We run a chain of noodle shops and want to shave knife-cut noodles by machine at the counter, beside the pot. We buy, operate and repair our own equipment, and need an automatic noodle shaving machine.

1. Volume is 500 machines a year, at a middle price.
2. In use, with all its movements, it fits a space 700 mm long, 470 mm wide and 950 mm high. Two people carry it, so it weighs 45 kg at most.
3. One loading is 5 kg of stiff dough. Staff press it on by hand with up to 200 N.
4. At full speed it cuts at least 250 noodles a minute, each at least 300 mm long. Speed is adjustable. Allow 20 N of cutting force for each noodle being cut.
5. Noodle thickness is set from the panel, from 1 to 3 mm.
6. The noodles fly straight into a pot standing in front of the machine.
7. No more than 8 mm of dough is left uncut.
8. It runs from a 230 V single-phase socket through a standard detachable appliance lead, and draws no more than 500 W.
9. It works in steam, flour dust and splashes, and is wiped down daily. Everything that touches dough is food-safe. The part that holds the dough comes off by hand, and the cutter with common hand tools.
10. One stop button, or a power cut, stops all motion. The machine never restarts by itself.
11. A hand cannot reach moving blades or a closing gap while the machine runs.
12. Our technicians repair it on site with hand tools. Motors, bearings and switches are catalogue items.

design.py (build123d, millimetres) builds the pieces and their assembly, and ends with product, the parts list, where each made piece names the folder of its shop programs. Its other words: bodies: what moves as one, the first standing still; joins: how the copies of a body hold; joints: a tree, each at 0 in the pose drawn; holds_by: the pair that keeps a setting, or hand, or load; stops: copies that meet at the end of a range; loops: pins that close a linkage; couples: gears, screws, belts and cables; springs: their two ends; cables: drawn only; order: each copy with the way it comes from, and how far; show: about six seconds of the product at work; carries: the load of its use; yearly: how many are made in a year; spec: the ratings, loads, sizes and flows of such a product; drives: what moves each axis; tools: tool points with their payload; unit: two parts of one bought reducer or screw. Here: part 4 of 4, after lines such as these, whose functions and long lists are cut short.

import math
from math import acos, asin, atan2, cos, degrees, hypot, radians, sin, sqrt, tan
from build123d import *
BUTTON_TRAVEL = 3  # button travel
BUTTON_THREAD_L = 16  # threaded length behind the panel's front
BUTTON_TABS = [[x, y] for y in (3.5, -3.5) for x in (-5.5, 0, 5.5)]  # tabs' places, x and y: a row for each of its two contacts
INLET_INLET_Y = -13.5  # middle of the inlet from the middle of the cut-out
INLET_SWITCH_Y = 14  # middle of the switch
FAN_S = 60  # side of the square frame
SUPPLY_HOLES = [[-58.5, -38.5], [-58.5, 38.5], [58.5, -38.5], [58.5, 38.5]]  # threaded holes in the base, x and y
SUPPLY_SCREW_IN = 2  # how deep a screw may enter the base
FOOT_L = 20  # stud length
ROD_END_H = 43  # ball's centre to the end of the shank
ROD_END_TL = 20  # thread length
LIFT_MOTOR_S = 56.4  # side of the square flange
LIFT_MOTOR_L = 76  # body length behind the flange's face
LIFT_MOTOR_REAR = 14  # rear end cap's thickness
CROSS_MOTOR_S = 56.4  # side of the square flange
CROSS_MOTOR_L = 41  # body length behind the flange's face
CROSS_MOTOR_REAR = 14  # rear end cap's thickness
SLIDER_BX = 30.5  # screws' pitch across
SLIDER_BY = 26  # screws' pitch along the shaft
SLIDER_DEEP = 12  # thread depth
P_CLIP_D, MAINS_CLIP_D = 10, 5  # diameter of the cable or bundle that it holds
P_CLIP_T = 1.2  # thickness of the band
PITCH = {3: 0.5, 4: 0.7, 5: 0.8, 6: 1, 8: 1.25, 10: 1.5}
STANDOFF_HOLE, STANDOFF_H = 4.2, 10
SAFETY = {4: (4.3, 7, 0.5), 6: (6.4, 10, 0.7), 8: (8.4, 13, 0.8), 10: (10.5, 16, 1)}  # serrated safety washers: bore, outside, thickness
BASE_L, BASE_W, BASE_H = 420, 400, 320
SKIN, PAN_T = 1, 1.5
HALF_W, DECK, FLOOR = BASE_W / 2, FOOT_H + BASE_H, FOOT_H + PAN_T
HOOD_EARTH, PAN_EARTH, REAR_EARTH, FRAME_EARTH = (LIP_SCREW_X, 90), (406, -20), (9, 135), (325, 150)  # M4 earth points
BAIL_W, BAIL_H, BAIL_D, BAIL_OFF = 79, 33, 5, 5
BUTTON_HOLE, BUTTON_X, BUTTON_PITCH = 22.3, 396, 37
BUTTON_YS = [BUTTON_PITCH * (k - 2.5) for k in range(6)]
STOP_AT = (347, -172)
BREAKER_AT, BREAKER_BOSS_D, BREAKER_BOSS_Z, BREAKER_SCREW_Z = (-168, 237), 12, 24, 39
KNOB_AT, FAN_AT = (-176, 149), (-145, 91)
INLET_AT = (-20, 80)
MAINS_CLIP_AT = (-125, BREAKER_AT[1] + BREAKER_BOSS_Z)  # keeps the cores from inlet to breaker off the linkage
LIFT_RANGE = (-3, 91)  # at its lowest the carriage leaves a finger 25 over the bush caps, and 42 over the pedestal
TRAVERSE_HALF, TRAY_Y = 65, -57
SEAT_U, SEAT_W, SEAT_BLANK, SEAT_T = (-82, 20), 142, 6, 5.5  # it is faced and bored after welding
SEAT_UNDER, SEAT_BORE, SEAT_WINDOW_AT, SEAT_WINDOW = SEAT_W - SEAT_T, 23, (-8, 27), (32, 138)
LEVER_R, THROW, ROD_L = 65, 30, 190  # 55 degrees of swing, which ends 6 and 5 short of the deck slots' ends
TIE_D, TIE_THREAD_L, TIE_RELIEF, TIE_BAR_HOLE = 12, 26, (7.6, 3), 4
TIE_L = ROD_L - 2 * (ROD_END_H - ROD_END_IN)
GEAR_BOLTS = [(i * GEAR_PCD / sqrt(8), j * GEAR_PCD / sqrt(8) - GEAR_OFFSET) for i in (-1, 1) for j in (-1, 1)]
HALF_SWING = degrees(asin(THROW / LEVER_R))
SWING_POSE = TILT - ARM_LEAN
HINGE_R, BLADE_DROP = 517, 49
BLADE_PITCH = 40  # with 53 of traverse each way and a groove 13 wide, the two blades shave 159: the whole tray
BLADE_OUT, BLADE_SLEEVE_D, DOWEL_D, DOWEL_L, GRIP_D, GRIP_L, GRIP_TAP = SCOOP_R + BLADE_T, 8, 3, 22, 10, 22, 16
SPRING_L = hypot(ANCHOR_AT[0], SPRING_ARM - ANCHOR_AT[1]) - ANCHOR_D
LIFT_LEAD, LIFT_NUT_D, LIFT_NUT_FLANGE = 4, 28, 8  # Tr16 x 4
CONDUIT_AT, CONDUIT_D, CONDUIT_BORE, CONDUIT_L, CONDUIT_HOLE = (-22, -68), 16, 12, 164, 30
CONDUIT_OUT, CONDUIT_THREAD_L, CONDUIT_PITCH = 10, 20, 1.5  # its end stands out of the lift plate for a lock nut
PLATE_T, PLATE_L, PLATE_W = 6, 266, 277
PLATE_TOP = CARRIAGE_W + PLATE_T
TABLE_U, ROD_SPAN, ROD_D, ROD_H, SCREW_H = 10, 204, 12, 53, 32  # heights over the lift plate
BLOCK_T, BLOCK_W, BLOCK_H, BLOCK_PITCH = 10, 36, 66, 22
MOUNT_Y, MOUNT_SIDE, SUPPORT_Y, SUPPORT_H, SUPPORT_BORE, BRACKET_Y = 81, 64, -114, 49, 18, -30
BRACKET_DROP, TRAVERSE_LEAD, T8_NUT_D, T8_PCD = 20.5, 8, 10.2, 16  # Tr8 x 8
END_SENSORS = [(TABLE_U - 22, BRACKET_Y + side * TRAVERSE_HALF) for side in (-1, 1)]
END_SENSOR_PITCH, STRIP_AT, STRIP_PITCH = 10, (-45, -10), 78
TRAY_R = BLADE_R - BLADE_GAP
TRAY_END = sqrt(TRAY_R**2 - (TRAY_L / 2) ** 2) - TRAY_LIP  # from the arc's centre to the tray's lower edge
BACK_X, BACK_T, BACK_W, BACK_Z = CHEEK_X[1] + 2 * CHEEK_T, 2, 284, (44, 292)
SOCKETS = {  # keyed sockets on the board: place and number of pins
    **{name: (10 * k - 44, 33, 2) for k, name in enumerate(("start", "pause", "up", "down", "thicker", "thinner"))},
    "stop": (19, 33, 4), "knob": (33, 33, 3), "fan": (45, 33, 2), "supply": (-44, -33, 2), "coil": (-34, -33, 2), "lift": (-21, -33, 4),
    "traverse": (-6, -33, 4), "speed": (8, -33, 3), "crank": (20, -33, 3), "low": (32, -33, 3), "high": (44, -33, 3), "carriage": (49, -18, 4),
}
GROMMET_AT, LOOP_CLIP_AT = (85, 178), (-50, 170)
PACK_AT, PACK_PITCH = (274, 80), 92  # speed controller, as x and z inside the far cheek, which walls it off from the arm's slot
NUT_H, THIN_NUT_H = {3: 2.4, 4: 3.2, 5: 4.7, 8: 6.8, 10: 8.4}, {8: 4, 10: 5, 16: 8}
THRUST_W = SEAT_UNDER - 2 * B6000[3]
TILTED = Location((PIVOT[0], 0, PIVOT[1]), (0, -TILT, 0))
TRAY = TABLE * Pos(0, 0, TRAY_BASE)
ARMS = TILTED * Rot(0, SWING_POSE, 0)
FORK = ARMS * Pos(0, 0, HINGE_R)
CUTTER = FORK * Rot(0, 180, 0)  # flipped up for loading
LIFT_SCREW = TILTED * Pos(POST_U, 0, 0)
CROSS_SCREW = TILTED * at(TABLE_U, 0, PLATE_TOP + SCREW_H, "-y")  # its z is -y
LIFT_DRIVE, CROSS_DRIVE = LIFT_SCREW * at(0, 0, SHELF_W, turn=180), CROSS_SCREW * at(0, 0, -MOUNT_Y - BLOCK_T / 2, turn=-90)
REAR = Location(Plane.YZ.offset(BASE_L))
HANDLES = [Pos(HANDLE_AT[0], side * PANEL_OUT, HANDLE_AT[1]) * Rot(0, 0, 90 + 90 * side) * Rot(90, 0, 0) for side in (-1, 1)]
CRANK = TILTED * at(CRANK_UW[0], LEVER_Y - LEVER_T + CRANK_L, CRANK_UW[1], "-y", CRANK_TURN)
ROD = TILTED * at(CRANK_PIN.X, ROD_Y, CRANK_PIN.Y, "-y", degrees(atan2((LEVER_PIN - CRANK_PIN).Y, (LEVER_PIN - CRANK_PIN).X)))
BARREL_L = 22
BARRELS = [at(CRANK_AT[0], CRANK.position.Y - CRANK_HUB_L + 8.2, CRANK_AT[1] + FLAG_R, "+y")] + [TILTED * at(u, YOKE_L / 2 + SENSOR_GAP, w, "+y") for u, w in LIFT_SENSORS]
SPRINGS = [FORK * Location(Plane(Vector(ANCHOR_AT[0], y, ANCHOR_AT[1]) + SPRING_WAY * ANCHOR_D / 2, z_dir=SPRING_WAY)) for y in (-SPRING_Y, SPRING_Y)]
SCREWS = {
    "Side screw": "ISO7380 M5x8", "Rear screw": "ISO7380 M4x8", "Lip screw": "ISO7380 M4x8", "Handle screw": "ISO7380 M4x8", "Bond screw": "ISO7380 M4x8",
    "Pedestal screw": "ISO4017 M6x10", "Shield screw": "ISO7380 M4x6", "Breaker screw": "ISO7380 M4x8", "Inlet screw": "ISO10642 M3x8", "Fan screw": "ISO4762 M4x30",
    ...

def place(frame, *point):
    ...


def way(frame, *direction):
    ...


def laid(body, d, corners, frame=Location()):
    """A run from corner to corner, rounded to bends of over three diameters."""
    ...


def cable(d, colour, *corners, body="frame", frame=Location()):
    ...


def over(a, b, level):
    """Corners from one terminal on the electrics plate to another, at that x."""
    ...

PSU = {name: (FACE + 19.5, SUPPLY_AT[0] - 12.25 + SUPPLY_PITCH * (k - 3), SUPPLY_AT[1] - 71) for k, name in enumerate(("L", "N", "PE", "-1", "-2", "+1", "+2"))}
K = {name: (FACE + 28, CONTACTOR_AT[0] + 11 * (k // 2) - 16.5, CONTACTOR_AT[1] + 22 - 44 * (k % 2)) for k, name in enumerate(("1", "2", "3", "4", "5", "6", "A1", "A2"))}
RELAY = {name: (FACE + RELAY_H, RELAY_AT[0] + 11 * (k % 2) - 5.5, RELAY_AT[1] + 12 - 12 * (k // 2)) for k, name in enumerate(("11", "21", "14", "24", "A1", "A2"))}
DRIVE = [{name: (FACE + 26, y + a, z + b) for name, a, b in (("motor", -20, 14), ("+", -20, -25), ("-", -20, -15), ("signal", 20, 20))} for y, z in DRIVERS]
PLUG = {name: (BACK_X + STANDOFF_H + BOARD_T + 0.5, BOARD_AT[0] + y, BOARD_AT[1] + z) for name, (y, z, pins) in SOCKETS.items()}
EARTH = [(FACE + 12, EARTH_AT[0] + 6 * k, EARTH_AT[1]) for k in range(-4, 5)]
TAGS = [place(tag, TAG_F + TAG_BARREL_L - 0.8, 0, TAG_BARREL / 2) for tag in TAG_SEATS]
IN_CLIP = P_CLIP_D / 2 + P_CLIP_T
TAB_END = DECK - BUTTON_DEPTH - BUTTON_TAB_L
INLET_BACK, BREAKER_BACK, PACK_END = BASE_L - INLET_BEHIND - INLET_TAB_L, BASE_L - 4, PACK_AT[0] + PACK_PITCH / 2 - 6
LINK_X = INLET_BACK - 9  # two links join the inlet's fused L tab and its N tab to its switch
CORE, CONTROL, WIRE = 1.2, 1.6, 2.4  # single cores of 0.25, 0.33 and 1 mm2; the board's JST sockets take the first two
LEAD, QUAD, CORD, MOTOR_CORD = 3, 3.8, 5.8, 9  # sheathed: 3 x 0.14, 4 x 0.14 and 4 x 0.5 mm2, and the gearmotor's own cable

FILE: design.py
def to_pack(x, y, z):
    """From the rear compartment under the electrics plate, and up to the speed controller, so that a drip falls off first."""
    return [(x, y, z), (PACK_END + 24, y, z), (PACK_END + 24, y, PACK_AT[1] - 14), (PACK_END, y, PACK_AT[1] - 14)]


def mains(k, colour):
    """One live core: inlet, its switch, breaker, supply, contactor, speed controller."""
    y, core, into, out = BREAKER_AT[0] + 5 * k - 2.5, PSU["LN"[k]], K["13"[k]], K["24"[k]]
    tab, top, low, x = (INLET_AT[0] + 8 * k - 4, INLET_AT[1] + 17.5), BREAKER_AT[1] + BREAKER_BOSS_Z, BREAKER_AT[1] - BREAKER_BOSS_Z, 380 + 4 * k
    pin, switch = (INLET_AT[0] + 14 * k - 7, INLET_AT[1] + INLET_INLET_Y - 2), (tab[0], INLET_AT[1] + INLET_SWITCH_Y - 3.5)
    panel, clip_y, clip_z = BASE_L - SKIN - P_CLIP_T - MAINS_CLIP_D / 2, MAINS_CLIP_AT[0], top + WIRE * (k - 0.5)
    clipped = [(panel, tab[0], 118), (panel, tab[0], 140), (panel, clip_y + 15 + 3 * k, clip_z), (panel, clip_y - 11, clip_z), (BREAKER_BACK - 10, clip_y - 27, clip_z)]
    return [
        cable(WIRE, colour, (INLET_BACK, *pin), (LINK_X, *pin), (LINK_X, *switch), (INLET_BACK, *switch)),
        cable(WIRE, colour, (INLET_BACK, *tab), (LINK_X - 5, *tab), (LINK_X - 5, *clipped[0][1:]), *clipped, (BREAKER_BACK - 10, y, clip_z), (BREAKER_BACK, y, clip_z)),
        cable(WIRE, colour, (BREAKER_BACK, y, low), (x + 14, y, low), (x + 14, core[1], low), (x + 14, *core[1:]), core),
        cable(WIRE, colour, *over(core, into, 402)),
        cable(WIRE, colour, out, (x + 15, *out[1:]), (x + 15, out[1], 34), *to_pack(x + 15, 80 + 6 * k, 34)),
    ]


def cores(colours, *corners):
    """Thin cores side by side."""
    return [cable(CORE, colour, *[(x, y + CORE * (k - (len(colours) - 1) / 2), z) for x, y, z in corners]) for k, colour in enumerate(colours)]


def button_leads(y, plug):
    """From the common and the make tab of the first contact to the socket's two pins."""
    leads = []
    for colour, (a, b), side in zip(("black", "white"), BUTTON_TABS, (-1, 1)):
        x, pin = BUTTON_X + a, (plug[0], plug[1] + side * CORE, plug[2])
        turn = [(x, *pin[1:])] * (abs(y + b - pin[1]) > 10)
        leads.append(cable(CORE, colour, (x, y + b, TAB_END), (x, y + b, pin[2]), *turn, pin))
    return leads


def start_leads():
    """The start button's second contact bridges the relay's holding contact."""
    return [cable(CONTROL, "red", (BUTTON_X + a, BUTTON_YS[0] + b, TAB_END), (BUTTON_X + a, BUTTON_YS[0] + b, 230), (x, end[1], 150), (x, *end[1:]), end)
            for (a, b), end, x in zip(BUTTON_TABS[3:], (RELAY["11"], RELAY["14"]), (403, 407))]


def lift_loop(d, colour, side, strip_y, grommet, end):
    """From the carriage's terminal strip down the conduit, through a hanging loop, a clip and the grommet."""
    u, y, top = CONDUIT_AT[0] + side, CONDUIT_AT[1], PLATE_TOP + 38
    moving = [(STRIP_AT[0], strip_y, PLATE_TOP + 14), (STRIP_AT[0], strip_y, top), (u, y, top), (u, y, PLATE_TOP + CONDUIT_OUT - CONDUIT_L - 2)]
    back, (clip_y, clip_z) = BACK_X - IN_CLIP, LOOP_CLIP_AT
    loop = [(336, clip_y + side, 150), (336, clip_y + side, 85 - side), (back, clip_y - 50 - side, 85 - side), (back, clip_y - 50 - side, clip_z + side)]
    fixed = [*loop, (back, 15, clip_z + side), (328, grommet[0] - 32, grommet[1]), (328, *grommet), (end[0] + 20, *grommet), (end[0] + 20, *end[1:]), end]
    return {"d": d, "finish": f"{colour} plastic", "through": laid("carriage", d, moving, TILTED) + laid("frame", d, fixed)}


LIFT_LEADS = place(LIFT_DRIVE, 0, -LIFT_MOTOR_S / 2 - 12, 0.6 * LIFT_MOTOR_REAR - LIFT_MOTOR_L)
CROSS_LEADS = (TABLE_U - CROSS_MOTOR_S / 2 - 12, MOUNT_Y + BLOCK_T / 2 + CROSS_MOTOR_L - 0.6 * CROSS_MOTOR_REAR, PLATE_TOP + SCREW_H)
TIPS = [place(barrel, 0, 0, BARREL_L) for barrel in BARRELS]
STRIP_TOP = PLATE_TOP + 14

# Rails
#   230 V, 6 A fuse: inlet > its switch > 30 mA breaker > power supply, and > contactor poles 1-2, 3-4 > speed controller > gearmotor (1.9 A; tachometer and brake in the same cable)
#   24 V, 6.5 A from the power supply, PELV with its minus earthed: controller board (0.45 A with fan, coils and sensors); relay 21-24 > both stepper drivers (2.8 A a phase each)
#   5 V, 40 mA from the board's regulator: microcontroller, speed knob, the drivers' opto inputs
#   Earth: inlet > earth bar > a wire each to power supply, speed controller with gearmotor, frame, floor pan, hood, rear panel and both side panels
# The contactor switches mains only, with its third pole unused beside the coil, and the relay 24 V only. No mains part or wire lies outside the cheeks, under the arms' slots.
# Lift motor: driver 1, socket "lift". Traverse motor: driver 2, socket "traverse", through the loop, conduit and terminal strip.
# Sensors: sockets "crank", "low", "high", and "carriage" for both traverse ends. Six buttons, knob and fan: a socket each.
# Stop circuit: +24 V > stop button > socket "coil" > start button, or relay 11-14 once it has pulled in > coils of relay and contactor > the board's transistor.
# The stop button, a power cut or the controller drops both at once: all three motors are cut off, and the gearmotor's spring brake, which is fed behind the
# contactor, closes. Only the start button pulls them in again. The stop button's second contact tells the controller.
CABLES = [
    *mains(0, "brown"), *mains(1, "blue"),
    # The earth wires to inlet, rear panel and hood have slack enough to lay these aside
    cable(WIRE, "green", *[(x, INLET_AT[0], z) for x, z in ((INLET_BACK, INLET_AT[1] - 11.5), (370, INLET_AT[1] - 11.5), (370, 44))], (370, -2, 44), (370, -2, 140),
          (389, EARTH[0][1], 160), (389, *EARTH[0][1:]), EARTH[0]),
    cable(WIRE, "green", *over(PSU["PE"], EARTH[1], 393)),
    cable(WIRE, "green", *over(PSU["PE"], PSU["-2"], 386)),
    cable(WIRE, "green", EARTH[8], (392, *EARTH[8][1:]), (392, EARTH[8][1], 39), *to_pack(392, 92, 39)),
    *[cable(WIRE, "green", EARTH[k], (390, *EARTH[k][1:]), (390, EARTH[k][1], 28), (390, side * 186, 28), (390, side * 186, tag[2]), (120, side * 186, tag[2]), (95, *tag[1:]), tag)
      for k, side, tag in zip((2, 5), (-1, 1), TAGS)],
    cable(WIRE, "green", EARTH[6], (387, *EARTH[6][1:]), (387, EARTH[6][1], 38), (387, 55, 38), (110, 55, 38), (80, 55, 58), (HOOD_EARTH[0], 55, 58), (HOOD_EARTH[0], 55, TAGS[2][2]), TAGS[2]),
    cable(WIRE, "green", EARTH[4], (PAN_EARTH[0] + 3, *EARTH[4][1:]), (PAN_EARTH[0], EARTH[4][1], TAGS[3][2]), TAGS[3]),
    cable(WIRE, "green", EARTH[3], (414, *EARTH[3][1:]), (414, 50, 150), (414, 50, 48), (*TAGS[4][:2], 48), TAGS[4]),
    cable(WIRE, "green", EARTH[7], (413, *EARTH[7][1:]), (413, 147, 182), (FRAME_EARTH[0], 147, 182), (*TAGS[5][:2], 182), TAGS[5]),
    cable(MOTOR_CORD, "black", *[(x, y, PACK_AT[1] + 20) for x, y in ((2 * PACK_AT[0] - PACK_END, 95), (201, 95), (201, 22))]),
    cable(CONTROL, "red", *over(PSU["+2"], PLUG["supply"], 397)),
    cable(CONTROL, "black", *over(PSU["-2"], PLUG["supply"], 400)),
    cable(WIRE, "red", *over(PSU["+1"], RELAY["21"], 401)),
    cable(WIRE, "red", RELAY["24"], (402, *RELAY["24"][1:]), (402, RELAY["24"][1], 48), (402, DRIVE[0]["+"][1] - 4, 48), (402, *DRIVE[0]["+"][1:]), DRIVE[0]["+"]),
    cable(WIRE, "black", PSU["-1"], (409, *PSU["-1"][1:]), (409, DRIVE[0]["-"][1], 118), (409, *DRIVE[0]["-"][1:]), DRIVE[0]["-"]),
    cable(WIRE, "red", *over(DRIVE[0]["+"], DRIVE[1]["+"], 396)),
    cable(WIRE, "black", *over(DRIVE[0]["-"], DRIVE[1]["-"], 396)),
    cable(CONTROL, "red", *over(RELAY["11"], PLUG["coil"], 399)), *start_leads(),
    cable(CONTROL, "red", *over(RELAY["14"], RELAY["A1"], 399)),
    cable(CONTROL, "red", *over(RELAY["A1"], K["A1"], 410)),
    cable(CONTROL, "black", *over(RELAY["A2"], K["A2"], 405)),
    cable(CONTROL, "black", K["A2"], (413, *K["A2"][1:]), (413, K["A2"][1], PLUG["coil"][2]), (413, *PLUG["coil"][1:]), PLUG["coil"]),
    cable(QUAD, "grey", *over(PLUG["lift"], DRIVE[0]["signal"], 398)),
    cable(QUAD, "grey", *over(PLUG["traverse"], DRIVE[1]["signal"], 397)),
    cable(LEAD, "grey", PLUG["speed"], (394, *PLUG["speed"][1:]), (394, 86, 178), (341, 86, 178), (341, 106, 150), (341, 106, PACK_AT[1] + 16), (PACK_END, 106, PACK_AT[1] + 16)),
    *[lead for y, name in zip(BUTTON_YS, SOCKETS) for lead in button_leads(y, PLUG[name])],
    cable(4, "yellow", (STOP_AT[0], STOP_AT[1] + 6, DECK - 45), (STOP_AT[0], STOP_AT[1] + 6, 272), (403, STOP_AT[1] + 6, 272), (403, *PLUG["stop"][1:]), PLUG["stop"]),
    *cores(("red", "yellow", "black"), (BASE_L - 30, *KNOB_AT), (372, *KNOB_AT), (372, -150, 180), (408, -150, 180), (408, PLUG["knob"][1], 250), (408, *PLUG["knob"][1:]), PLUG["knob"]),
    *cores(("red", "black"), (418.3, FAN_AT[0], FAN_AT[1] + FAN_S / 2), (418.3, FAN_AT[0], 135), (412, FAN_AT[0], 160), (412, PLUG["fan"][1], 240), (412, *PLUG["fan"][1:]), PLUG["fan"]),
    cable(LEAD, "grey", TIPS[0], (TIPS[0][0], 92, TIPS[0][2]), (222, 92, TIPS[0][2]), (222, 92, 126), (336, 92, 126), (336, 92, 175), (388, 92, 175), (388, *PLUG["crank"][1:]), PLUG["crank"]),
    cable(LEAD, "grey", TIPS[1], (TIPS[1][0], 150, TIPS[1][2]), (384, 150, TIPS[1][2]), (384, *PLUG["low"][1:]), PLUG["low"]),
    cable(LEAD, "grey", TIPS[2], (TIPS[2][0], 149, TIPS[2][2]), (TIPS[2][0], 149, 222), (392, 149, 222), (392, *PLUG["high"][1:]), PLUG["high"]),
    cable(CORD, "black", LIFT_LEADS, (LIFT_LEADS[0], 61, LIFT_LEADS[2]), (328, 82, 172), (404, 82, 172), (404, DRIVE[0]["motor"][1], 163), (404, *DRIVE[0]["motor"][1:]), DRIVE[0]["motor"]),
    lift_loop(CORD, "black", -2, -25, (80, 181), DRIVE[1]["motor"]),
    lift_loop(QUAD, "grey", 3, -15, (88, 185), PLUG["carriage"]),
    cable(CORD, "black", (STRIP_AT[0], 15, STRIP_TOP), (STRIP_AT[0], 15, PLATE_TOP + 36), (CROSS_LEADS[0] - 22, *CROSS_LEADS[1:]), CROSS_LEADS, body="carriage", frame=TILTED),
    *[cable(LEAD, "grey", (u - 15, y, PLATE_TOP + 5), (u - 27, y, PLATE_TOP + 5), (u - 27, y, PLATE_TOP + 28), (STRIP_AT[0], strip_y, PLATE_TOP + 28), (STRIP_AT[0], strip_y, STRIP_TOP),
            body="carriage", frame=TILTED) for (u, y), strip_y in zip(END_SENSORS, (-36, 3))],
]


# ---------------------------------------------------------------- Product
def each(name, count):
    return [f"{name}-{k + 1}" for k in range(count)]


def ones(*names):
    return [f"{name}-1" for name in names]


def made(material, finish, *names, **more):
    return {name: {"folder": name.lower().replace(" ", "_"), "material": material, "finish": finish, **more} for name in names}


def bought(name, material, finish, grams, *threads):
    return {"bought": name, "material": material, "finish": finish, "grams": grams, **({"threads": list(threads)} if threads else {})}


def standard(name, finish="stainless steel"):
    return {"bought": name, "finish": finish, "material": "stainless steel 304" if finish == "stainless steel" else "steel"}


def hard(name):
    """Clinch nuts and studs for stainless sheet are of a hardened grade."""
    return {**standard(name), "material": "stainless steel 420"}


def safety(d, grams):
    return bought("serrated safety washer M{}, {} x {} x {}".format(d, *SAFETY[d]), "stainless spring steel 301", "stainless steel", grams)


def thread(d, start, end, male=False, pitch=None, **more):
    return {"male": male, "d": d, "pitch": pitch or PITCH[d], "from": list(start), "to": list(end), **more}


def put(names, source=None, travel=40, **more):
    names = [names] if isinstance(names, str) else names
    return {"put": names, **({"from": list(source), "travel": travel} if source else {}), **more}


def moves(*legs):
    """A path of straight moves, from a piece's place outward."""
    return [[length * c for c in direction] for direction, length in legs]


def group(name, *steps):
    return {"group": name, "steps": [step for s in steps for step in (s if isinstance(s, list) else [s])]}


def minus(direction):
    return [-c for c in direction]


def both_sides(name, count, travel=40, inside=False):
    """The first half of the copies goes on from the near side and the rest from the far side."""
    names, sign = each(name, count), -1 if inside else 1
    return [put(names[: count // 2], (0, -sign, 0), travel), put(names[count // 2 :], (0, sign, 0), travel)]


X, Y, Z = (1, 0, 0), (0, 1, 0), (0, 0, 1)
U, W = way(TILTED, *X), way(TILTED, *Z)
ARM_U, ARM_W, ROD_WAY = way(ARMS, *X), way(ARMS, *Z), way(ROD, *X)
SS, POLISHED, S235, PAINT, ALU = "stainless steel 304", "stainless steel", "mild steel S235", "grey paint", "aluminium 6061-T6"
MOTOR = "speed-controlled induction gear motor 230 V 200 W, 90 square, gearbox 9:1, 10 N m, with spring-applied brake, tachometer and thermal cut-out"
LIFT_MOTOR, CROSS_MOTOR = "NEMA stepper motor 23, 56 x 76, D shaft 8, 1.9 N m", "NEMA stepper motor 23, 56 x 41, D shaft 6.35, 0.55 N m"
LIFT_SET, CROSS_SET = "lead screw Tr16 x 4 with machined ends and flanged bronze nut", "lead screw Tr8 x 8, 190 long, with flanged brass nut"
UNIT, HANDLE = "oval flanged bearing unit UCFL204, shaft 20, bolts 90 apart", "folding chest handle 80, stainless, sprung flat"
RIGHT_END = "female rod end M10 with a sealed, self-aligning ball bearing, right-hand, bore 10, eye 30, 1.9 kN"
LEFT_END = "female rod end M10, left-hand, bore 10, lined, 14 kN"
TAG = "crimp ring terminal M4, red, 0.5-1.5 mm2"
STOP, KNOB = "latching mushroom stop button 22 mm, low 32 mm head, chrome collar, twist release, 2 NC", "panel potentiometer 22 mm, 10k, with knob"
FOOT, BUTTON, FAN = "rubber foot with stud 30 x 15, M8 x 20, 40 kg", "panel push button 22 mm, momentary, flush, 2 changeover contacts, 5 A", "axial fan 60 x 60 x 25, ribbed frame, 24 V, 38 m3/h"
INLET = "IEC appliance inlet with switch and fuse, C14, 10 A, screwed"
END_THREAD = (0, 0, -ROD_END_H), (0, 0, ROD_END_TL - ROD_END_H)
HIDDEN = ("Shield", "Plate", "Supply", "Unit", "Earth", "Frame", "Keeper", "Pack", "Board", "Gearmotor", "Crank", "Flag", "Lever", "Housing", "Lift", "Yoke", "Post", "Rod", "Traverse", "End", "Strip")

PIECES = {
    **made(SS, POLISHED, "Hood", "Floor pan", "Side panel", "Rear panel", "Fan cowl", "Pedestal", "Splash shield", "Carriage cover", "Tray top", "Tray side", "Tray band",
           "Tray bearer", "Tray plate", "Arm hub", "Hub cap", "Arm upright", "Arm end", "Bridge", "Fork", "Slot roof", "Cutter spring", "Handle doubler"),
    **made("acrylic", "clear", "Sight pane"),
    **made(SS, POLISHED, "Conduit", threads=[thread(CONDUIT_D, (0, 0, 0), (0, 0, -CONDUIT_THREAD_L), True, CONDUIT_PITCH)]),
    **made(S235, PAINT, "Near cheek", "Far cheek", "Sill", "Foot bracket", "Lift seat", "Seat rib", "Motor shelf"),
    **made("galvanised steel DX51D", "zinc steel", "Electrics plate"),
    **made("steel C45", "zinc steel", "Crank", "Lever", "Pin spacer"),
    **made("stainless steel 303", POLISHED, "Rocker shaft", "Crush sleeve", "Blade sleeve", "Hinge pin", "Tray post"),
    **made("stainless steel 303", POLISHED, "Tie rod", threads=[thread(10, (0, 0, side * TIE_L / 2), (0, 0, side * (TIE_L / 2 - TIE_THREAD_L)), True, hand=hand)
                                                                for side, hand in ((1, "right"), (-1, "left"))]),
    **made("hardened shaft steel", "chrome", "Lift post", "Traverse rod"),
    **made(ALU, "aluminium", "Yoke", "Thrust housing", "Rod block", "Motor mount", "Screw support", "Nut bracket", "Traverse table", "Crank housing", "Tray saddle"),
    **made(ALU, "aluminium", "Lift plate", threads=[thread(CONDUIT_D, (*CONDUIT_AT, PLATE_T), (*CONDUIT_AT, 0), False, CONDUIT_PITCH)]),
    **made("acetal (POM)", "black plastic", "Bush cap"),
    **made("acetal (POM)", "white plastic", "Stem"),
    **made("stainless steel 420", POLISHED, "Blade"),
    **made("FR4", "green plastic", "Controller board"),
    **{name: standard(size, "zinc steel" if name.startswith(HIDDEN) else POLISHED) for name, size in SCREWS.items()},
    **{name: hard("CLINCH M4") for name in ("Pan nut", "Hood nut", "Rear nut", "Cover nut", "Handle nut", "Fan nut")},
    "Plate nut": standard("CLINCH M4", "zinc steel"), "Earth stud": hard("STUD M4x10"), "Clip stud": standard("STUD M4x10", "zinc steel"), "Clip nut": standard("ISO4032 M4", "zinc steel"),
    "Panel nut": hard("CLINCH M5"), "Bond nut": standard("ISO4032 M4"), "Inlet nut": standard("ISO4032 M3"), "Bridge nut": standard("ISO7040 M5"),
    "Supply washer": standard("ISO7089 M3", "zinc steel"), "Conduit nut": standard("ISO4035 M16x1.5"), "Blade nut": standard("ISO10511 M4"), "Bearing washer": standard("ISO7089 M10", "zinc steel"),
    "Lock washer": bought("toothed lock washer DIN 6798 A M4, 4.3 x 8", SS, POLISHED, 0.1),
    "Pedestal washer": standard("ISO7089 M6"), "Tray stud": hard("STUD M6x20"), "Hand nut": standard("DIN466 M6"), "Hinge clip": standard("DIN6799 3.2"),
    "Foot nut": standard("ISO7040 M8", "zinc steel"), "Bearing nut": standard("ISO7040 M10", "zinc steel"), "Sensor nut": standard("ISO4035 M8x1", "zinc steel"),
    "Right lock nut": standard("ISO4035 M10", "zinc steel"), "Standoff": standard(f"STANDOFF M3x{STANDOFF_H}", "zinc steel"),
    "Left lock nut": bought("thin nut M10, left-hand", "steel", "zinc steel", 6, thread(10, (0, 0, 0), (0, 0, THIN_NUT_H[10]), hand="left")),
    **{f"Thrust {ring} ring": {"bought": "BEARING 6000"} for ring in ("outer", "inner")},
    **{f"Support {ring} ring": {"bought": "BEARING 608"} for ring in ("outer", "inner")},
    **{f"Crank {ring} ring": {"bought": "BEARING 6005"} for ring in ("outer", "inner")},
    "Arm pin": bought("slotted spring pin ISO 8752 4 x 16", "stainless spring steel 301", POLISHED, 1),
    "Arm plug": bought("square plug 12 x 12 x 8, food-grade silicone", "silicone", "clear", 1.3),
    "Blade dowel": bought("grooved pin DIN 1473 3 x 22", "stainless steel 303", POLISHED, 1.2),
    "Cutter grip": bought("cylindrical knob 10 x 22, tapped M4", "PA6", "white plastic", 1.7, thread(4, (0, 0, 0), (0, 0, GRIP_TAP))),
    "Bush seal": bought("bead of food-grade silicone sealant", "silicone", "clear", 0.6),
    "Thrust nut": bought("bearing lock nut KM0, M10 x 0.75, 18 x 4", "steel", "bright steel", 4.5, thread(10, (0, 0, 0), (0, 0, 4), False, 0.75)),
    "Tab washer": bought("tab washer MB0", "steel", "bright steel", 0.6),
    "Fork washer": safety(4, 0.1), "Flag washer": safety(6, 0.26), "Clamp washer": safety(6, 0.26),
    "Gearmotor washer": safety(8, 0.5), "Post washer": safety(8, 0.5), "Pin washer": safety(10, 0.9),
    **{name: standard("ISO7089 M4", "zinc steel") for name in ("Clip washer", "Keeper washer")},
    "Cable clip": {**bought("nylon P-clip 10 mm, 10 wide, M4, black", "PA6", "black plastic", 0.85), "flexible": True},
    "Breaker cable clip": {**bought("nylon P-clip 5 mm, 10 wide, M4, black", "PA6", "black plastic", 0.6), "flexible": True}, "Rear clip stud": hard("STUD M4x10"),
    "Cable tie": {**bought("cable tie 4.8 x 120, nylon, 220 N", "PA6", "white plastic", 0.6), "flexible": True},
    "Collar": bought("one-piece clamp collar 8 x 16 x 7 with bearing nose", "aluminium", "aluminium", 3),
    "Shaft key": bought("parallel key DIN 6885 A 6 x 6 x 28", "steel C45", "bright steel", 7.5),
    "Crank key": bought("parallel key DIN 6885 A 5 x 5 x 25", "steel C45", "bright steel", 4.7),
    **{name: bought("grooved pin with neck DIN 1469 3 x 25", "stainless steel 303", POLISHED, 1.4) for name in ("Fork anchor", "Stem anchor")},
    "Foot": bought(FOOT, "rubber", "black rubber", 9.4), "Foot stud": bought(FOOT, "steel", "zinc steel", 16.3, thread(8, (0, 0, 0), (0, 0, FOOT_L), True)),
    "Handle plate": bought(HANDLE, SS, POLISHED, 38), "Handle bail": bought(HANDLE, SS, POLISHED, 42),
    "Gearmotor": bought(MOTOR, "die-cast aluminium", "light grey paint", 4900, *[thread(8, (x, y, 0), (x, y, -16)) for x, y in GEAR_BOLTS]),
    "Gearmotor shaft": bought(MOTOR, "steel", "ground steel", 80),
    "Bearing unit": bought(UNIT, "cast iron", "green paint", 300), "Bearing outer ring": bought(UNIT, "bearing steel 100Cr6", "bright steel", 88),
    "Bearing insert": bought(UNIT, "bearing steel 100Cr6", "bright steel", 72),
    "Crank rod end": bought(RIGHT_END, "steel", "zinc steel", 62, thread(10, *END_THREAD, hand="right")), "Crank ball": bought(RIGHT_END, "bearing steel", "chrome", 17),
    "Lever rod end": bought(LEFT_END, "steel", "zinc steel", 55, thread(10, *END_THREAD, hand="left")), "Lever ball": bought(LEFT_END, "bearing steel", "chrome", 17),
    "Lift bush": bought("linear ball bush LMK16LUU, 16 x 28 x 70, square flange, nickel plated, 1230 N", "bearing steel", "nickel", 190),
    "Slider": bought("housed linear ball bush 12, block 42 x 36 x 28, 410 N", "aluminium", "aluminium", 102,
                     *[thread(5, (i * SLIDER_BX / 2, j * SLIDER_BY / 2, 0), (i * SLIDER_BX / 2, j * SLIDER_BY / 2, SLIDER_DEEP)) for i in (-1, 1) for j in (-1, 1)]),
    "Lift motor": bought(LIFT_MOTOR, "die-cast aluminium", "aluminium", 106), "Lift motor stator": bought(LIFT_MOTOR, "laminated steel", "black paint", 935),
    "Lift motor shaft": bought(LIFT_MOTOR, "stainless steel 303", "ground steel", 9.4), "Lift motor leads": bought(LIFT_MOTOR, "copper wire in pvc", "red plastic", 0.36),
    "Traverse motor": bought(CROSS_MOTOR, "die-cast aluminium", "aluminium", 106), "Traverse motor stator": bought(CROSS_MOTOR, "laminated steel", "black paint", 338),
    "Traverse motor shaft": bought(CROSS_MOTOR, "stainless steel 303", "ground steel", 5.9), "Traverse motor leads": bought(CROSS_MOTOR, "copper wire in pvc", "red plastic", 0.36),
    "Lift screw": bought(LIFT_SET, "steel C45", "bright steel", 270, thread(10, (0, 0, SEAT_UNDER), (0, 0, SEAT_W - 0.3), True, 0.75)), "Lift nut": bought(LIFT_SET, "bronze", "bronze", 205),
    "Traverse screw": bought(CROSS_SET, SS, POLISHED, 60), "Traverse nut": bought(CROSS_SET, "brass", "brass", 12),
    "Lift coupling": bought("flexible clamp coupling 8 to 8, 25 x 30, 3 N m", "aluminium", "aluminium", 33),
    "Traverse coupling": bought("flexible clamp coupling 6.35 to 8, 20 x 25, 1.5 N m", "aluminium", "aluminium", 17),
    "Barrel sensor": bought("inductive proximity sensor M8 x 22, 4 mm, NPN, 24 V", "nickel brass", "nickel", 10, thread(8, (0, 0, 0), (0, 0, BARREL_L), True, 1)),
    "End sensor": bought("flat inductive proximity sensor 30 x 18 x 10, 8 mm, NPN, 24 V", "ABS", "orange plastic", 15),
    "Push button": bought(BUTTON, SS, POLISHED, 28.8, thread(22, (0, 0, 0), (0, 0, -BUTTON_THREAD_L), True, 1)), "Button face": bought(BUTTON, SS, POLISHED, 4.8),
    "Button nut": bought(BUTTON, "nickel brass", "nickel", 5, thread(22, (0, 0, -2), (0, 0, -5), False, 1)),
    "Stop button": bought(STOP, "zinc", "chrome", 24, thread(22, (0, 0, 0), (0, 0, -13), True, 1.5)), "Stop head": bought(STOP, "PA6", "#d8242f plastic", 9),
    "Stop contacts": bought(STOP, "PA6", "grey plastic", 28),
    **{name: bought("panel nut M22 x 1.5", "PA6", "grey plastic", 4, thread(22, (0, 0, 0), (0, 0, 6), False, 1.5)) for name in ("Stop nut", "Potentiometer nut")},
    "Speed potentiometer": bought(KNOB, "PA6", "black plastic", 25, thread(22, (0, 0, 0), (0, 0, -14), True, 1.5)), "Speed knob": bought(KNOB, "ABS", "black plastic", 6),
    "Breaker": bought("surface-mounted residual-current breaker, 2 poles, 230 V 10 A 30 mA", "bakelite", "black plastic", 110,
                      *[thread(4, (0, z, 0), (0, z, 9)) for z in (-BREAKER_SCREW_Z, BREAKER_SCREW_Z)]),
    "Mains inlet": bought(INLET, "PA6", "black plastic", 28), "Mains rocker": bought(INLET, "PC", "red plastic", 1.5),
    "Fan": bought(FAN, "PBT", "black plastic", 37.7), "Fan rotor": bought(FAN, "PBT", "dark grey plastic", 26),
    "Power supply": bought("enclosed power supply 24 V 150 W, 6.5 A, 159 x 97 x 30", "aluminium", "aluminium", 480, *[thread(3, (x, y, 0), (x, y, SUPPLY_SCREW_IN)) for x, y in SUPPLY_HOLES]),
    "Contactor": bought("miniature contactor, 3 poles, 9 A, coil 24 V DC 3 W, with protective separation between coil and poles", "PA6", "light grey plastic", 190),
    "Hold relay": bought("flange-mounted power relay, 2 poles, 10 A, coil 24 V DC 0.9 W", "PC", "clear", 40),
    "Stepper driver": bought("stepper driver module 18 to 30 V, 3.2 A, step and direction inputs", "aluminium", "black paint", 110),
    "Speed controller": bought("speed controller module for induction motor 230 V 200 W, with capacitor, electric braking, brake output, 0 to 5 V and run inputs", "ABS V0", "grey plastic", 260),
    "Earth bar": bought("earth terminal bar, 9 ways", "brass", "brass", 50), "Terminal strip": bought("terminal strip, 8 ways, 6 A", "PA6", "white plastic", 25),
    "Earth tag": bought(TAG, "copper", "tin", 0.5), "Tag sleeve": bought(TAG, "PVC", "red plastic", 0.1),

    "Conduit wiper": bought("rubber grommet for a 22 mm hole, 22 x 16, 1 mm panel", "rubber", "black rubber", 2.2),
    "Grommet": bought("rubber grommet for a 30 mm hole, 30 x 24, 2 mm panel", "rubber", "black rubber", 4.2),
}

BODIES = {
    "frame": ones("Near cheek"),
    "crank": ones("Gearmotor shaft", "Crank key", "Crank", "Crank inner ring", "Crank set screw", "Flag screw", "Flag washer", "Pin spacer", "Pin washer", "Crank ball", "Crank pin"),
    "rod": ones("Crank rod end", "Lever rod end", "Tie rod", "Right lock nut", "Left lock nut"),
    "arms": ones("Rocker shaft", "Lever", "Lever screw", "Lever ball", "Lever pin", "Bridge", "Fork", "Hinge pin", "Hinge clip") + ["Pin spacer-2", "Pin washer-2"]
    + each("Hub screw", 4) + each("Clamp washer", 5) + each("Fork washer", 2)
    + [copy for name in ("Bearing insert", "Shaft key", "Arm hub", "Hub cap", "Arm upright", "Arm pin", "Arm end", "Arm plug", "Crush sleeve", "Bridge screw", "Bridge nut", "Fork screw", "Fork anchor", "Cutter spring") for copy in each(name, 2)],
    "cutter": ones("Stem", "Blade dowel", "Blade screw", "Blade nut", "Cutter grip") + each("Blade", 2) + each("Blade sleeve", 2) + each("Stem anchor", 2),
    "lift screw": ones("Lift screw", "Tab washer", "Thrust nut", "Lift coupling", "Lift motor shaft") + each("Thrust inner ring", 2),
    "carriage": ones("Yoke", "Lift nut", "Lift plate", "Conduit", "Conduit nut", "Cable tie", "Motor mount", "Screw support", "Traverse motor", "Traverse motor stator", "Traverse motor leads", "Support outer ring", "Terminal strip", "Carriage cover")
    + [copy for name in ("Lift post", "Yoke screw", "Post screw", "Traverse rod", "End sensor", "Strip screw", "Keeper screw", "Keeper washer", "Slot roof") for copy in each(name, 2)]
    + each("Cover nut", 6) + each("Roof screw", 6)
    + [copy for name in ("Post washer", "Lift nut screw", "Rod block", "Rod set screw", "Traverse motor screw", "End sensor screw", "Cover screw") for copy in each(name, 4)] + each("Block screw", 12),
    "traverse screw": ones("Traverse screw", "Traverse coupling", "Traverse motor shaft", "Support inner ring") + each("Collar", 2),
    "table": ones("Traverse table", "Nut bracket", "Traverse nut", "Tray plate", "Tray top", "Tray band") + each("Slider screw", 16)
    + [copy for name in ("Bracket screw", "Tray side", "Tray bearer") for copy in each(name, 2)]
    + [copy for name in ("Slider", "Traverse nut screw", "Tray post", "Table screw", "Tray saddle", "Saddle screw", "Tray plate screw", "Tray stud", "Hand nut") for copy in each(name, 4)],
    **{f"{name} button": [face] for name, face in zip(SOCKETS, each("Button face", 6))},
    "stop head": ones("Stop head"), "speed knob": ones("Speed knob"), "near handle": ["Handle bail-1"], "far handle": ["Handle bail-2"],
}

JOINS = [
    # MIG fillets on the frame; TIG on the stainless pieces
    *[[plate, part, "weld"] for plate, bracket in zip(ones("Near cheek", "Far cheek"), each("Foot bracket", 2)) for part in [bracket, *ones("Sill", "Lift seat", "Seat rib", "Motor shelf")]],
    *[[f"Arm upright-{k}", f"Arm end-{k}", "weld"] for k in (1, 2)],
    *[[side, part, "weld"] for side in each("Tray side", 2) for part in ones("Tray top", "Tray band") + each("Tray bearer", 2)],
    ["Fan cowl-1", "Rear panel-1", "weld"], ["Pedestal-1", "Hood-1", "weld"],
    *[[f"Arm upright-{k}", f"Arm hub-{k}", "glue"] for k in (1, 2)],  # epoxy, which also seals the tube's foot
    *[[f"Arm pin-{k}", f"Arm hub-{k}", "press"] for k in (1, 2)],
    *[[seal, "Pedestal-1", "glue"] for seal in each("Bush seal", 2)],
    *[[f"Arm plug-{k}", f"Arm end-{k}", "glue"] for k in (1, 2)],  # food-grade silicone sealant; a dab of it first fixes each crush sleeve in line
    ["Crank outer ring-1", "Crank housing-1", "press"],
    *[[f"Sight pane-{k}", f"Side panel-{k}", "glue"] for k in (1, 2)],
    ["Cable tie-1", "Conduit-1", "rests"],  # it is fast on the two cables, and their weight draws it onto the conduit
    # Clinch nuts, studs and standoffs lock by the sheet that flows into them, and the anchors by their ridges; they are drawn plain
    *[[stud, sheet, "press"] for stud, sheet in zip(each("Earth stud", 3) + ones("Clip stud", "Rear clip stud"), ones("Hood", "Floor pan", "Rear panel", "Electrics plate", "Rear panel"))],
    *[[nut, "Electrics plate-1", "press"] for nut in each("Plate nut", 10)],
    *[[nut, sheet, "press"] for name, count, sheet in (("Pan nut", 3, "Floor pan-1"), ("Hood nut", 3, "Hood-1"), ("Fan nut", 4, "Rear panel-1"), ("Standoff", 6, "Electrics plate-1"),
                                                       ("Rear nut", 3, "Rear panel-1"), ("Cover nut", 6, "Carriage cover-1"), ("Blade dowel", 1, "Stem-1"),
                                                       ("Fork anchor", 2, "Fork-1"), ("Stem anchor", 2, "Stem-1"), ("Shaft key", 2, "Rocker shaft-1"), ("Crank key", 1, "Gearmotor shaft-1"))
      for nut in each(name, count)],
    *[[nut, f"{sheet}-{k // 4 + 1}", "press"] for name, sheet in (("Panel nut", "Side panel"), ("Handle nut", "Handle doubler")) for k, nut in enumerate(each(name, 8))],
    *[[stud, f"Tray bearer-{k // 2 + 1}", "press"] for k, stud in enumerate(each("Tray stud", 4))],
    *[[insert, "Rocker shaft-1", "clamp"] for insert in each("Bearing insert", 2)],  # each is locked by its own two grub screws
    ["Lever-1", "Rocker shaft-1", "clamp"],
    *[[f"{axis} coupling-1", f"{axis} {part}-1", "clamp"] for axis in ("Lift", "Traverse") for part in ("screw", "motor shaft")],
    *[[collar, "Traverse screw-1", "clamp"] for collar in each("Collar", 2)],
]


def earth_point(k, source, fastener=None):
    return [put(f"Lock washer-{k}", source, 12), put([f"Earth tag-{k}", f"Tag sleeve-{k}"], source, 12), put(fastener or f"Bond nut-{k}", source, 12)]


# The harness is laid before the floor pan goes on, and plugged in as each cover does; it has no steps here
ORDER = [
    group("frame", put("Motor shelf-1"), put("Near cheek-1", minus(Y)), put("Far cheek-1", Y), put("Sill-1", minus(X)), put(each("Foot bracket", 2), X),
          put("Seat rib-1", minus(U)), put("Lift seat-1", W)),
    put("@frame"),
    put(each("Lift bush", 2), W, 80), put(each("Bush screw", 8), W),
    group("lift spindle", put("Lift screw-1"), put("Lift nut-1", minus(W), 100), put("Yoke-1", W, 200), put(each("Lift nut screw", 4), minus(W), 100),
          group("thrust bearing", put("Thrust housing-1"), [put([f"Thrust outer ring-{k}", f"Thrust inner ring-{k}"], W) for k in (1, 2)]),
          put("@thrust bearing", W), put("Tab washer-1", W), put("Thrust nut-1", W)),
    put("@lift spindle", path=moves((W, -12), (U, 320))), put(each("Housing screw", 4), W),
    put("Lift coupling-1", path=moves((W, -50), (U, 250))),
    put(ones("Lift motor", "Lift motor stator", "Lift motor leads", "Lift motor shaft"), path=moves((W, -25), (U, 250))), put(each("Lift motor screw", 4), minus(W), 80),
    put(each("Lift post", 2), W, 200), put(each("Post washer", 2), minus(W), 120), put(each("Yoke screw", 2), minus(W), 120), *both_sides("Lift stop screw", 2),
    *[put([f"Bearing unit-{k}", f"Bearing outer ring-{k}", f"Bearing insert-{k}"], U, 200) for k in (1, 2)],
    *both_sides("Bearing bolt", 4), *both_sides("Bearing washer", 4, 20, inside=True), *both_sides("Bearing nut", 4, 20, inside=True),
    put("Rocker shaft-1", minus(Y), 360), put(each("Shaft key", 2), ARM_W), put("Lever-1", minus(Y)), put("Clamp washer-5", ARM_W), put("Lever screw-1", ARM_W),
    put("Barrel sensor-1", minus(Y)), put("Sensor nut-1", minus(Y)),
    put(ones("Gearmotor", "Gearmotor shaft"), Y, 280), put("Crank key-1", way(CRANK, *X)),
    group("crank bearing", put("Crank housing-1"), put(ones("Crank outer ring", "Crank inner ring"), minus(Y))), put("@crank bearing", minus(Y)),
    put(each("Gearmotor washer", 4), minus(Y)), put(each("Gearmotor bolt", 2) + each("Crank housing bolt", 2), minus(Y)),
    group("crank", put("Crank-1"), put("Flag washer-1", Y), put("Flag screw-1", Y)), put("@crank", minus(Y)),
    put("Crank set screw-1", way(CRANK, *X)),  # with threadlocker
    group("rod", put("Tie rod-1"), put("Right lock nut-1", minus(ROD_WAY)), put("Left lock nut-1", ROD_WAY),
          put(ones("Crank rod end", "Crank ball"), minus(ROD_WAY)), put(ones("Lever rod end", "Lever ball"), ROD_WAY)),
    put(each("Pin spacer", 2), minus(Y)), put("@rod", minus(Y)), put(each("Pin washer", 2), minus(Y)), put(ones("Crank pin", "Lever pin"), minus(Y)),
    put(each("Barrel sensor", 3)[1:], Y), put(each("Sensor nut", 3)[1:], Y),
    *both_sides("Splash shield", 2), *both_sides("Shield screw", 4), put("Speed controller-1", X, 140), put(each("Pack screw", 2), minus(Y)),
    *earth_point(6, Y, "Frame earth screw-1"),
    group("electrics", put("Electrics plate-1"), put(each("Standoff", 6) + each("Plate nut", 10), minus(X)), put("Clip stud-1", X), put("Grommet-1", X),
          [put(name, minus(X)) for name in ones("Cable clip", "Clip washer", "Clip nut")],
          put(ones("Power supply", "Contactor", "Hold relay", "Earth bar", "Controller board") + each("Stepper driver", 2), X),
          put(each("Supply washer", 4), minus(X)), put(each("Supply screw", 4), minus(X)), put(each("Lock washer", 8)[6:], X),
          put(each("Unit screw", 8) + each("Earth screw", 2) + each("Board screw", 6), X)),
    put("@electrics", X, 80), put(each("Plate screw", 4), X),
    group("floor", put("Floor pan-1"), put(each("Pan nut", 3), minus(X), 15), put("Earth stud-2", minus(Z)), earth_point(4, Z)),
    put("@floor", minus(Z)), put(each("Foot", 4) + each("Foot stud", 4), minus(Z)), put(each("Foot nut", 4), Z),
    group("hood", put("Hood-1"), put("Pedestal-1", W), put(each("Hood nut", 3), Z, 15), put("Earth stud-1", minus(Z)), earth_point(3, Z), put("Conduit wiper-1", W),
          put(each("Push button", 6) + each("Button face", 6), Z), put(each("Button nut", 6), minus(Z)),
          put(ones("Stop button", "Stop head"), Z), put("Stop nut-1", minus(Z)), put("Stop contacts-1", minus(Z))),
    put("@hood", W, 450), put(each("Lip screw", 3), minus(Z)),
    put(each("Pedestal washer", 5), minus(U)), put(each("Pedestal screw", 5), minus(U)), put(each("Bush seal", 2), in_place="poured"), put(each("Bush cap", 2), W, 50),
    group("carriage", put("Lift plate-1"), put("Conduit-1", minus(W)), put("Conduit nut-1", W), put("Cable tie-1", W),
          put(each("End sensor", 2) + ["Terminal strip-1"], W), put(each("End sensor screw", 4) + each("Strip screw", 2), W),
          group("slide", put("Traverse table-1"), put(each("Tray post", 4), W), put(each("Table screw", 4), minus(W)),
                put(each("Slider", 4) + ["Nut bracket-1"], minus(W)), put(each("Slider screw", 16) + each("Bracket screw", 2), W),
                put("Traverse nut-1", Y), put(each("Traverse nut screw", 4), Y),
                put(each("Traverse rod", 2), Y, 280), put(["Rod block-1", "Rod block-3"], minus(Y)), put(["Rod block-2", "Rod block-4"], Y), put(each("Rod set screw", 4), W),
                put("Traverse screw-1", Y, 200), put("Collar-1", minus(Y)),
                group("support", put("Screw support-1"), put(ones("Support outer ring", "Support inner ring"), Y), put(each("Keeper washer", 2), Y), put(each("Keeper screw", 2), Y)),
                put("@support", minus(Y)), put("Collar-2", minus(Y)),
                group("traverse drive", put("Motor mount-1"), put(ones("Traverse motor", "Traverse motor stator", "Traverse motor leads", "Traverse motor shaft"), Y), put(each("Traverse motor screw", 4), Y, 50), put("Traverse coupling-1", minus(Y))),
                put("@traverse drive", Y, 100)),
          put("@slide", W, 60), put(each("Block screw", 12), minus(W))),
    put("@carriage", W, 200), put(each("Post washer", 4)[2:], W, 100), put(each("Post screw", 2), W, 100),
    group("cover", put("Carriage cover-1"), put(each("Cover nut", 6), minus(W))), put("@cover", W, 140), put(["Cover screw-1", "Cover screw-3"], minus(Y)), put(["Cover screw-2", "Cover screw-4"], Y),
    put(each("Tray saddle", 4), W), put(each("Saddle screw", 4), W), put(each("Slot roof", 2), W), put(each("Roof screw", 6), W),
    put("Tray plate-1", W), put(each("Tray plate screw", 4), W),
    *[step for k in (1, 2) for step in (group(f"arm {k}", put(f"Arm upright-{k}"), put(f"Arm end-{k}", ARM_W), put(f"Arm hub-{k}", minus(ARM_W), 70), put(f"Arm pin-{k}", Y)),
                                        put(f"@arm {k}", ARM_W, 400))],
    *[put(f"Hub cap-{k}", path=moves((ARM_W, -12), (Y, side * 60))) for k, side in ((1, -1), (2, 1))],
    put(each("Clamp washer", 4), ARM_W, 100), put(each("Hub screw", 4), ARM_W, 100),
    group("cutter", put("Fork-1"), both_sides("Fork anchor", 2),
          group("knife", put("Stem-1"), both_sides("Stem anchor", 2), put("Blade dowel-1", Y), both_sides("Blade", 2), put(each("Blade sleeve", 2), minus(ARM_U)),
                put("Blade screw-1", Y, 90), put("Blade nut-1", minus(Y)), put("Cutter grip-1", minus(Y))),
          put("@knife", minus(ARM_U)), put("Hinge pin-1", minus(Y)), put("Hinge clip-1", minus(ARM_U), 15), both_sides("Cutter spring", 2),
          put("Bridge-1", ARM_U), put(each("Fork washer", 2), ARM_W), put(each("Fork screw", 2), ARM_W)),
    *both_sides("Crush sleeve", 2, inside=True), *both_sides("Arm plug", 2, inside=True), put("@cutter", ARM_W), put(each("Bridge screw", 2), minus(ARM_W)), put(each("Bridge nut", 2), ARM_W),
    *[step for k in (1, 2) for step in (group(f"bearer {k}", put(f"Tray bearer-{k}"), put(each("Tray stud", 4)[2 * k - 2 : 2 * k], W)),)],
    group("tray", put("Tray top-1"), both_sides("Tray side", 2), put("@bearer 1", minus(W)), put("@bearer 2", minus(W)), put("Tray band-1", minus(U), 90)),
    put("@tray", path=moves((W, 25), (U, -450))), put(each("Hand nut", 4), minus(W), 16),
    *[step for k, out in ((1, minus(Y)), (2, Y)) for step in (
        group(f"side {k}", put(f"Side panel-{k}"), put(each("Panel nut", 8)[4 * k - 4 : 4 * k] + [f"Sight pane-{k}"], minus(out)),
              group(f"doubler {k}", put(f"Handle doubler-{k}"), put(each("Handle nut", 8)[4 * k - 4 : 4 * k], minus(out))), put(f"@doubler {k}", minus(out)),
              put([f"Handle plate-{k}", f"Handle bail-{k}"], out), put(each("Handle screw", 8)[4 * k - 4 : 4 * k] + [f"Bond screw-{k}"], out),
              earth_point(k, minus(out))),
        put(f"@side {k}", X, 430))],
    *both_sides("Side screw", 8),
    group("rear", put("Rear panel-1"), put(each("Fan nut", 4) + ["Earth stud-3", "Rear clip stud-1"], X), put("Fan cowl-1", X), put(each("Rear nut", 3), minus(X)), earth_point(5, minus(X)), put(ones("Fan", "Fan rotor"), minus(X)),
          put(each("Fan screw", 4), minus(X)), [put(name, minus(X)) for name in ("Breaker cable clip-1", "Clip washer-2", "Clip nut-2")],
          put(ones("Breaker", "Mains inlet", "Mains rocker"), X), put(each("Breaker screw", 2), minus(X)), put(each("Inlet screw", 2), X), put(each("Inlet nut", 2), minus(X)),
          put(ones("Speed potentiometer", "Speed knob"), X), put("Potentiometer nut-1", minus(X))),
    put("@rear", path=moves((Z, -15), (X, 60))), put(each("Rear screw", 6), X),
]

product = {
    "name": "Automatic noodle shaving machine",
    "yearly": 500,
    "pieces": PIECES,
    "bodies": BODIES,
    "joins": JOINS,
    "joints": [
        {"name": "swing", "type": "hinge", "on": "frame", "moves": "arms", "at": place(TILTED, 0, 0, 0), "axis": Y, "range": [-HALF_SWING - SWING_POSE, HALF_SWING - SWING_POSE]},
        {"name": "crank", "type": "hinge", "on": "frame", "moves": "crank", "at": place(CRANK, 0, 0, 0), "axis": Y},
        {"name": "crank pin", "type": "hinge", "on": "crank", "moves": "rod", "at": place(ROD, 0, 0, 0), "axis": Y},
        {"name": "cutter", "type": "hinge", "on": "arms", "moves": "cutter", "at": place(FORK, 0, 0, 0), "axis": Y, "range": [-180, 0]},
        {"name": "lift", "type": "slide", "on": "frame", "moves": "carriage", "at": place(LIFT_SCREW, 0, 0, SEAT_W), "axis": W, "range": LIFT_RANGE},
        {"name": "lift screw", "type": "hinge", "on": "frame", "moves": "lift screw", "at": place(LIFT_SCREW, 0, 0, THRUST_W), "axis": W},
        {"name": "traverse", "type": "slide", "on": "carriage", "moves": "table", "at": place(CROSS_SCREW, 0, 0, -TRAY_Y), "axis": Y, "range": [-TRAVERSE_HALF - TRAY_Y, TRAVERSE_HALF - TRAY_Y]},
        {"name": "traverse screw", "type": "hinge", "on": "carriage", "moves": "traverse screw", "at": place(CROSS_SCREW, 0, 0, -SUPPORT_Y), "axis": Y},
        *[{"name": f"{name} button", "type": "slide", "on": "frame", "moves": f"{name} button", "at": [BUTTON_X, y, DECK], "axis": minus(Z), "range": [0, BUTTON_TRAVEL]}
          for name, y in zip(SOCKETS, BUTTON_YS)],
        {"name": "stop button", "type": "slide", "on": "frame", "moves": "stop head", "at": [*STOP_AT, DECK], "axis": minus(Z), "range": [0, 5]},
        {"name": "speed knob", "type": "hinge", "on": "frame", "moves": "speed knob", "at": place(REAR, *KNOB_AT, 19), "axis": X, "range": [-135, 135]},
        *[{"name": name, "type": "hinge", "on": "frame", "moves": name, "at": place(plate, 0, 0, BAIL_OFF), "axis": way(plate, *X), "range": [0, 90],
           "holds_by": [f"Handle plate-{k + 1}", f"Handle bail-{k + 1}"]} for k, (name, plate) in enumerate(zip(("near handle", "far handle"), HANDLES))],
    ],
    "loops": [{"between": ["rod", "arms"], "at": place(ROD, ROD_L, 0, 0), "axis": Y}],
    "couples": [  # the lead screws and their nuts are drawn without their helix
        {"follows": "lift screw", "drive": "lift", "ratio": -360 / LIFT_LEAD, "between": ["Lift screw-1", "Lift nut-1"], "unit": True},
        {"follows": "traverse screw", "drive": "traverse", "ratio": -360 / TRAVERSE_LEAD, "between": ["Traverse screw-1", "Traverse nut-1"], "unit": True},
    ],
    "stops": [
        {"joint": "cutter", "at": 0, "between": ["Stem-1", "Fork-1"]},
        {"joint": "cutter", "at": -180, "between": ["Stem-1", "Fork-1"]},
        {"joint": "lift", "at": LIFT_RANGE[0], "between": ["Yoke-1", "Lift stop screw-1"]},
        {"joint": "lift", "at": LIFT_RANGE[1], "between": ["Yoke-1", "Lift bush-1"]},
        {"joint": "traverse", "at": -TRAVERSE_HALF - TRAY_Y, "between": ["Slider-1", "Rod block-1"]},
        {"joint": "traverse", "at": TRAVERSE_HALF - TRAY_Y, "between": ["Slider-2", "Rod block-2"]},
    ],
    "springs": [{"copy": f"Cutter spring-{k + 1}", "from": ["arms", place(spring, 0, 0, 0)], "to": ["cutter", place(spring, 0, 0, SPRING_L)]} for k, spring in enumerate(SPRINGS)],
    "drives": [
        # 200 W at 1350 rpm, 9:1 at 81%: 10 N m on the crank, which is 22 N m on the arms at mid-swing; both blades together ask 19.
        # The brake's 1 N m, which is 9 at the crank, stops it in a sixth of a turn, and holds the arms, whose weight asks 0.9
        {"joint": "crank", "by": ["Gearmotor-1", "Gearmotor shaft-1"], "rated": 10, "peak": 15, "speed": 900, "brake": True},
        # Half the holding torque through a self-locking screw of 35% efficiency
        {"joint": "lift", "by": ["Lift motor-1", "Lift motor shaft-1"], "rated": 500, "peak": 900, "speed": 20, "brake": False},
        {"joint": "traverse", "by": ["Traverse motor-1", "Traverse motor shaft-1"], "rated": 100, "peak": 200, "speed": 100, "brake": False},
    ],
    "tools": [{"on": "Tray top-1", "at": place(TRAY, 0, 0, TRAY_R - TRAY_END), "payload_kg": 5}, {"on": "Blade-1", "at": place(CUTTER, 0, -BLADE_PITCH / 2, -BLADE_DROP), "payload_kg": 0.01}],
    "carries": [{"on": ["Tray top-1"], "newtons": 50}],
    "cables": CABLES,
    "order": ORDER,
    "show": [
        {"move": {"cutter": -180, "lift": 45, "traverse": 0}, "seconds": 1},
        {"move": {"start button": BUTTON_TRAVEL}, "seconds": 0.15},
        {"move": {"start button": 0}, "seconds": 0.15},
        {"move": {"crank": 1080, "traverse": 110}, "seconds": 2.2, "steady": True},
        {"move": {"crank": 1440, "lift": 75}, "seconds": 0.75, "steady": True},
        {"move": {"crank": 2520, "traverse": 0}, "seconds": 2.2, "steady": True},
        {"move": {"lift": 0, "cutter": 0}, "seconds": 1},
    ],
    "spec": {"grams": 34000, "volts": 230, "watts": 500,
             "loads": [*[{"on": blade, "newtons": 20, "way": ARM_U} for blade in each("Blade", 2)], {"on": "Tray top-1", "newtons": 200, "way": minus(W)}]},
}
